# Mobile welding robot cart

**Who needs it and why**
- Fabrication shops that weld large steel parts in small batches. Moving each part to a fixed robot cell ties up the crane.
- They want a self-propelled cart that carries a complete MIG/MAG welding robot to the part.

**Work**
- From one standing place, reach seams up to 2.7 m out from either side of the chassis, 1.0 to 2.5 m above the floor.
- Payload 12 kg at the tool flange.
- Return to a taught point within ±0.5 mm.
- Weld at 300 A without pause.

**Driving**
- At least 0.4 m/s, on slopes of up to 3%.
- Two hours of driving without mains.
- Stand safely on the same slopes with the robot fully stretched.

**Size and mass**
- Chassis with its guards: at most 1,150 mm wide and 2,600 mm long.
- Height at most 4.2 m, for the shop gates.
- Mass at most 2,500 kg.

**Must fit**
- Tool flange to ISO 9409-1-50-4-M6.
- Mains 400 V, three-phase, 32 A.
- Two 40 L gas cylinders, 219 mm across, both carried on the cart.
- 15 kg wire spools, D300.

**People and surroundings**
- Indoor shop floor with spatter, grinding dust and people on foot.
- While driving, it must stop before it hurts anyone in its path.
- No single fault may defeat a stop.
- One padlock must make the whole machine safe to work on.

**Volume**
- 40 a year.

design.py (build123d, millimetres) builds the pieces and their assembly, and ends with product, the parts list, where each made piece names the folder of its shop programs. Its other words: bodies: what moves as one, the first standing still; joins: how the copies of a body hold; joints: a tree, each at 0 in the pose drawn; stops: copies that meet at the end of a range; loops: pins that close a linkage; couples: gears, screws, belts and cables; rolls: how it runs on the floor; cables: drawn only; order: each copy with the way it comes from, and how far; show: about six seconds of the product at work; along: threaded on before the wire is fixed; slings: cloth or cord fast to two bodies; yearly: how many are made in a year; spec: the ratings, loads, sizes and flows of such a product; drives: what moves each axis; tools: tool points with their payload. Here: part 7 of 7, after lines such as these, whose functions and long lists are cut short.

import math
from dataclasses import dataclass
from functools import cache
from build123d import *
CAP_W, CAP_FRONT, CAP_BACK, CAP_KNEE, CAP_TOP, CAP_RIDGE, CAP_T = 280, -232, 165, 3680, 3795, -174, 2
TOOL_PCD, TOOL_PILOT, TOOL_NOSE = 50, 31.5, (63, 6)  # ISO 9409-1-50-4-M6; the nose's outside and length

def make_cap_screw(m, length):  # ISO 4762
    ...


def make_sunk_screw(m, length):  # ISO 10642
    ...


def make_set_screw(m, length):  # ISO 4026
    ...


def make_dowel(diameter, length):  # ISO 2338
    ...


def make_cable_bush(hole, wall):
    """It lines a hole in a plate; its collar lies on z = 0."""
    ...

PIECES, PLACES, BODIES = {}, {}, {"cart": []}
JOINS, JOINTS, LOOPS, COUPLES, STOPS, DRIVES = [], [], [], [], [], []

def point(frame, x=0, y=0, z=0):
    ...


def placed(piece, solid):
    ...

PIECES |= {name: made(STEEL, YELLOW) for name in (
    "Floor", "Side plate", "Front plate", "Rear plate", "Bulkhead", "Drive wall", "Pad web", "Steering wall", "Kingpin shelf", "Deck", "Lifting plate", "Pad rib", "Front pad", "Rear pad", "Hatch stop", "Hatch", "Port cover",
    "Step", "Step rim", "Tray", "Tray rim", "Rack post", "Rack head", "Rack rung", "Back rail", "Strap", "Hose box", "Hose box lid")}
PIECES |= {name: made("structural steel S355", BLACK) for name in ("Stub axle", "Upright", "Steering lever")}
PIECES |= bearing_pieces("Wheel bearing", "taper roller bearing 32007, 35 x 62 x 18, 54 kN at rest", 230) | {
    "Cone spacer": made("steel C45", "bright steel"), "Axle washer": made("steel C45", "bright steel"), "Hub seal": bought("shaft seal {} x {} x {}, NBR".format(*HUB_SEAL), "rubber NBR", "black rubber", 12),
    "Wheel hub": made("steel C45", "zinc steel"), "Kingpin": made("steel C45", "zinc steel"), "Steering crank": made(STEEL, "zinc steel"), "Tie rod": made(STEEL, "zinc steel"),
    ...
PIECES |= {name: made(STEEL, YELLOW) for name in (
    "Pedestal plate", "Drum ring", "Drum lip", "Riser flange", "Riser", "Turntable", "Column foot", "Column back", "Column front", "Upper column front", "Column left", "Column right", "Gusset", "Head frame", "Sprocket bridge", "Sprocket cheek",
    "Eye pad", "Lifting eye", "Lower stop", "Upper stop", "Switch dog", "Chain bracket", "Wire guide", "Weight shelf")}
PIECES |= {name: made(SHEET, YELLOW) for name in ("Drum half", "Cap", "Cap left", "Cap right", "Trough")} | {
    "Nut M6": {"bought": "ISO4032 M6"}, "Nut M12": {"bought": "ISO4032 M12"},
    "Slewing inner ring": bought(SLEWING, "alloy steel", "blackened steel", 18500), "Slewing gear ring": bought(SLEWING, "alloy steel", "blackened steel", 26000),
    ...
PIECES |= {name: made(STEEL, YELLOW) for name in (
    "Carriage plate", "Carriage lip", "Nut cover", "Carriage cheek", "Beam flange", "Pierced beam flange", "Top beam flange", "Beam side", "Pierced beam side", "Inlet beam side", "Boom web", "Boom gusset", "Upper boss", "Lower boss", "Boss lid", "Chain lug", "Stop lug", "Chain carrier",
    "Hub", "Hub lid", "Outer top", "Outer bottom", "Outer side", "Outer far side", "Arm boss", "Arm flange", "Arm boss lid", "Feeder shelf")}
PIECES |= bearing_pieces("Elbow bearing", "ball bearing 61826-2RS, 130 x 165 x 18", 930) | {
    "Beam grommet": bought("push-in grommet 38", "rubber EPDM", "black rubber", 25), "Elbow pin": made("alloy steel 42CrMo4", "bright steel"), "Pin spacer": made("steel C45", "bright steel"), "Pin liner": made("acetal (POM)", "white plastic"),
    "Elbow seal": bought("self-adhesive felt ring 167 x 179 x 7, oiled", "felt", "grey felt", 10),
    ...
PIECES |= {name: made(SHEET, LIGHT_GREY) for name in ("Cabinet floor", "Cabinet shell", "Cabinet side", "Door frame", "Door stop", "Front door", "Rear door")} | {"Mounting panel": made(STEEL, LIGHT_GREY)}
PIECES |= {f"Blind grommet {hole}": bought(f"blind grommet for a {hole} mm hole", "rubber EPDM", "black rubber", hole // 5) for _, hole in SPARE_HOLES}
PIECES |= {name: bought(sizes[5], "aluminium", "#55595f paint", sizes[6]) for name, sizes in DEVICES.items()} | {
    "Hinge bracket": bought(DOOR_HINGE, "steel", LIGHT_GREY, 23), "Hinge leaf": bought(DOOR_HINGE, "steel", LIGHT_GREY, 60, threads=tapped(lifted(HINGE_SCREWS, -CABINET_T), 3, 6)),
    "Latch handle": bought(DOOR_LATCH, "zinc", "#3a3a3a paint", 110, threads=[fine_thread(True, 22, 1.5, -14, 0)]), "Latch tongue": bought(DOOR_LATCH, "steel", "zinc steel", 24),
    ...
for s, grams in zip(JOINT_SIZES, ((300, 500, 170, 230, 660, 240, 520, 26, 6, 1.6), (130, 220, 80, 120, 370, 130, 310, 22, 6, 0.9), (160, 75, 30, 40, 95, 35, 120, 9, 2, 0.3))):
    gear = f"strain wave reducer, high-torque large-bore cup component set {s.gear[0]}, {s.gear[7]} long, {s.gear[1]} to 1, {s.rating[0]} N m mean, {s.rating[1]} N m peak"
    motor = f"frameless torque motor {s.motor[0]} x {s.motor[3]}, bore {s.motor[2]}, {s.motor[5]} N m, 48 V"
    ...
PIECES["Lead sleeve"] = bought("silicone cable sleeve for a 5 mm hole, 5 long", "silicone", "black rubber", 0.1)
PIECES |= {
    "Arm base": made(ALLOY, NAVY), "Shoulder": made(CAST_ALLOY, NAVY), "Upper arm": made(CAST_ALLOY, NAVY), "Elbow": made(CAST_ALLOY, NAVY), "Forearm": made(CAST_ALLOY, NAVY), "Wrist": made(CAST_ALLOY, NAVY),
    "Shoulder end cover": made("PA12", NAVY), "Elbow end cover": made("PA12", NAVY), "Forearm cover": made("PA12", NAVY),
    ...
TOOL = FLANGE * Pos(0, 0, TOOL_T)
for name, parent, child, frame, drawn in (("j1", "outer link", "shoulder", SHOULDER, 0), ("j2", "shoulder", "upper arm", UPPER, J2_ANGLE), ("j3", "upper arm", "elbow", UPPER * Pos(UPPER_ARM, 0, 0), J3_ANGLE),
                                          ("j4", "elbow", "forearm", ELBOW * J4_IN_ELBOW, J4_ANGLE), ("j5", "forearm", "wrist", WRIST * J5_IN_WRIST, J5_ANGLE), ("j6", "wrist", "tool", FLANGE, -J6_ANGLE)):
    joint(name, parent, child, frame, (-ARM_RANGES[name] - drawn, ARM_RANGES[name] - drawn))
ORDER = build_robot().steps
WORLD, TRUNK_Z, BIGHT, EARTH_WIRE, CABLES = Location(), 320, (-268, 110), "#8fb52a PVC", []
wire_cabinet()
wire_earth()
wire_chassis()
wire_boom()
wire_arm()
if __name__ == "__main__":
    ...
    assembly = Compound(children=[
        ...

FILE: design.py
        *placed("Sunk screw M3x16", make_sunk_screw(3, 16)),  # Sunk screw M3x16
        *placed("Cap screw M3x12", make_cap_screw(3, 12)),  # Cap screw M3x12
        *placed("Cap screw M2.5x20", make_cap_screw(2.5, 20)),  # Cap screw M2.5x20
        *placed("Cap screw M3x55", make_cap_screw(3, 55)),  # Cap screw M3x55
        *placed("Cap screw M4x25", make_cap_screw(4, 25)),  # Cap screw M4x25
        *placed("Cap screw M4x16", make_cap_screw(4, 16)),  # Cap screw M4x16
        *placed("Sunk screw M4x20", make_sunk_screw(4, 20)),  # Sunk screw M4x20
        *placed("Cap screw M4x80", make_cap_screw(4, 80)),  # Cap screw M4x80
        *placed("Dowel 6x20", make_dowel(6, 20)),  # Dowel 6x20
        *placed("Dowel 5x10", make_dowel(5, 10)),  # Dowel 5x10
        *placed("Dowel 2x10", make_dowel(2, 10)),  # Dowel 2x10
        *placed("Cap screw M5x30", make_cap_screw(5, 30)),  # Cap screw M5x30
        *placed("Dowel 6x50", make_dowel(6, 50)),  # Dowel 6x50
        *placed("Dowel 12x30", make_dowel(12, 30)),  # Dowel 12x30
        *placed("Set screw M4x10", make_set_screw(4, 10)),  # Set screw M4x10
        *placed("Cap screw M6x70", make_cap_screw(6, 70)),  # Cap screw M6x70
        *placed("Cap screw M5x25", make_cap_screw(5, 25)),  # Cap screw M5x25
        *placed("Cable bush 12x10", make_cable_bush(12, 10)),  # Cable bush 12x10
        *placed("Cable bush 22x10", make_cable_bush(22, 10)),  # Cable bush 22x10
        *placed("Cap screw M4x8", make_cap_screw(4, 8)),  # Cap screw M4x8
        *placed("Cap screw M6x45", make_cap_screw(6, 45)),  # Cap screw M6x45
        *placed("Cap screw M10x45", make_cap_screw(10, 45)),  # Cap screw M10x45
        *placed("Cap screw M3x65", make_cap_screw(3, 65)),  # Cap screw M3x65
        *placed("Cap screw M4x90", make_cap_screw(4, 90)),  # Cap screw M4x90
        *placed("Cap screw M4x100", make_cap_screw(4, 100)),  # Cap screw M4x100
        *placed("Sunk screw M3x8", make_sunk_screw(3, 8)),  # Sunk screw M3x8
        *placed("Sunk screw M8x30", make_sunk_screw(8, 30)),  # Sunk screw M8x30
    ])

product = {
    "name": "Mobile welding robot cart",
    "yearly": 40,
    "pieces": {name: entry if "bought" in entry else {"folder": name.lower().replace(" ", "_"), **entry} for name, entry in PIECES.items()},
    "bodies": BODIES,
    "joins": JOINS,
    "joints": JOINTS,
    "stops": STOPS,
    "loops": LOOPS,
    "couples": COUPLES,
    "drives": DRIVES,
    "tools": [{"on": "Tool flange-1", "at": point(TOOL), "payload_kg": 12}],
    "rolls": {"along": [1, 0, 0], "wheels": [[name, next(c for c in BODIES[name] if c.startswith("Tyre"))] for name in BODIES if name.endswith("wheel")]},
    "slings": [["Cable chain-1", "column", "carriage"]],
    # Supply rails
    #   400 V three-phase, 32 A, from the mains inlet through the lockable isolator: behind contactors 3 and 4 in series, the power source (own switch and breaker);
    #     through the 16 A breaker and filter the charger and, behind contactors 1 and 2 in series, the servo drives and the arm supply.
    #   48 V 40 A from the arm supply, through the 40 A arm breaker: 6 mm2 cores, the 50 A base socket and ring lugs on 50 A terminals to the boards of J1, J2 and J3.
    #     From J3 through the 10 A wrist fuse: 1 mm2 cores and doubled contacts to J4, J5, J6 and the 48 V seam camera. The third, blue line beside these cores is the screened bus pair.
    #   48 V 150 A, fused, from the battery: 25 mm2 through both poles of the contactor in its case to the traction controller and to the fuse block beside it. From there 30 A and 4 mm2
    #     to the charger, which floats the battery, and 15 A and 2.5 mm2 through the logic breaker to the 24 V converter, so that the cart drives unplugged.
    #     The contactor's coil hangs on the battery behind 2 A and the isolator's fourth pole: with the isolator locked off nothing can drive or steer, and nothing drains the battery.
    #   24 V 20 A from that converter, by 4 mm2 to the branch fuses: 8 A and 1.5 mm2 to the controller, 6 A and 1.5 mm2 to the vision computer, and the same to the logic and brakes
    #     of the three servo drives, which so keep their encoders and the bus through a stop; by 0.5 mm2, 3 A to the safety relay
    #     (with the contactors' coils, radio receiver and scanners), and 1 A each to the gateway, the two fans, and the four marker lamps with the two gas valves.
    #   Earth: from the earth bar to studs on cabinet, both doors, chassis, column and, up the cable chain, carriage. Spool, wire, feeder and torch are insulated from the frame.
    # Loads
    #   Slew, lift and boom servos, each with brake and encoder: servo drives 1 to 3 (15 A peak, brake output), one 10 mm hybrid cable each. The lift's also carries its limit switch.
    #   J1 to J6: motor (three leads), brake, encoder reader and strain gauges each go to the joint's own drive board. J2's 450 N m take 30 A: the large board gives 35 A peak, the small 8.
    #   Wheel drives and steering servo, with brakes and encoders: traction controller (60 A peak), 10 and 8 mm hybrid cables.
    #   Arc: power source, 70 mm2 cable to the feeder, torch hose, work, work socket. Feed motor and gas valve: power source, 6 mm control cable beside two coolant hoses and the gas hose.
    #   The controller's EtherCAT goes to the servo drives, the traction controller, the power source and the gateway. The gateway's CAN FD goes by a 6 mm cable to the six boards and the seam camera.
    #     It ends in 120 ohm at the gateway and on J6's board, whose solder jumper is closed.
    #   Stops: the door's button, the pendant's button and enabling switch (through the radio receiver; a lost link is a stop), both laser scanners and both bumpers, each by two channels into the safety relay.
    #     It drops all four contactors, opens the power source's stop input, and takes the torque off servo drives and traction controller; all brakes fall in. Only the reset button starts again.
    #     It switches the scanners' fields by the traction controller's safe speed outputs, and mutes them while the cart stands on its brakes.
    "cables": CABLES,
    "order": ORDER,
    "show": [
        {"move": {"steering": 20}, "seconds": 0.4},
        {"move": {"steering": 0, "roll": 400}, "seconds": 1},
        {"move": {"slew": -25, "boom": -45, "lift": -1050}, "seconds": 2},
        {"move": {"j1": -50, "j2": 12, "j3": -35, "j4": -15, "j5": -25, "j6": 38}, "seconds": 1.4},
        {"move": {"j1": -25, "j2": 18, "j3": -44, "j5": -15, "j6": 20, "feed roll": 1080, "spool": 170}, "seconds": 1.6, "steady": True},
    ],
    "spec": {"grams": 1950000, "size": [None, None, CAP_TOP], "volts": 400, "mates": [["Tool flange-1", f"PCD {TOOL_PCD}"]]},
}
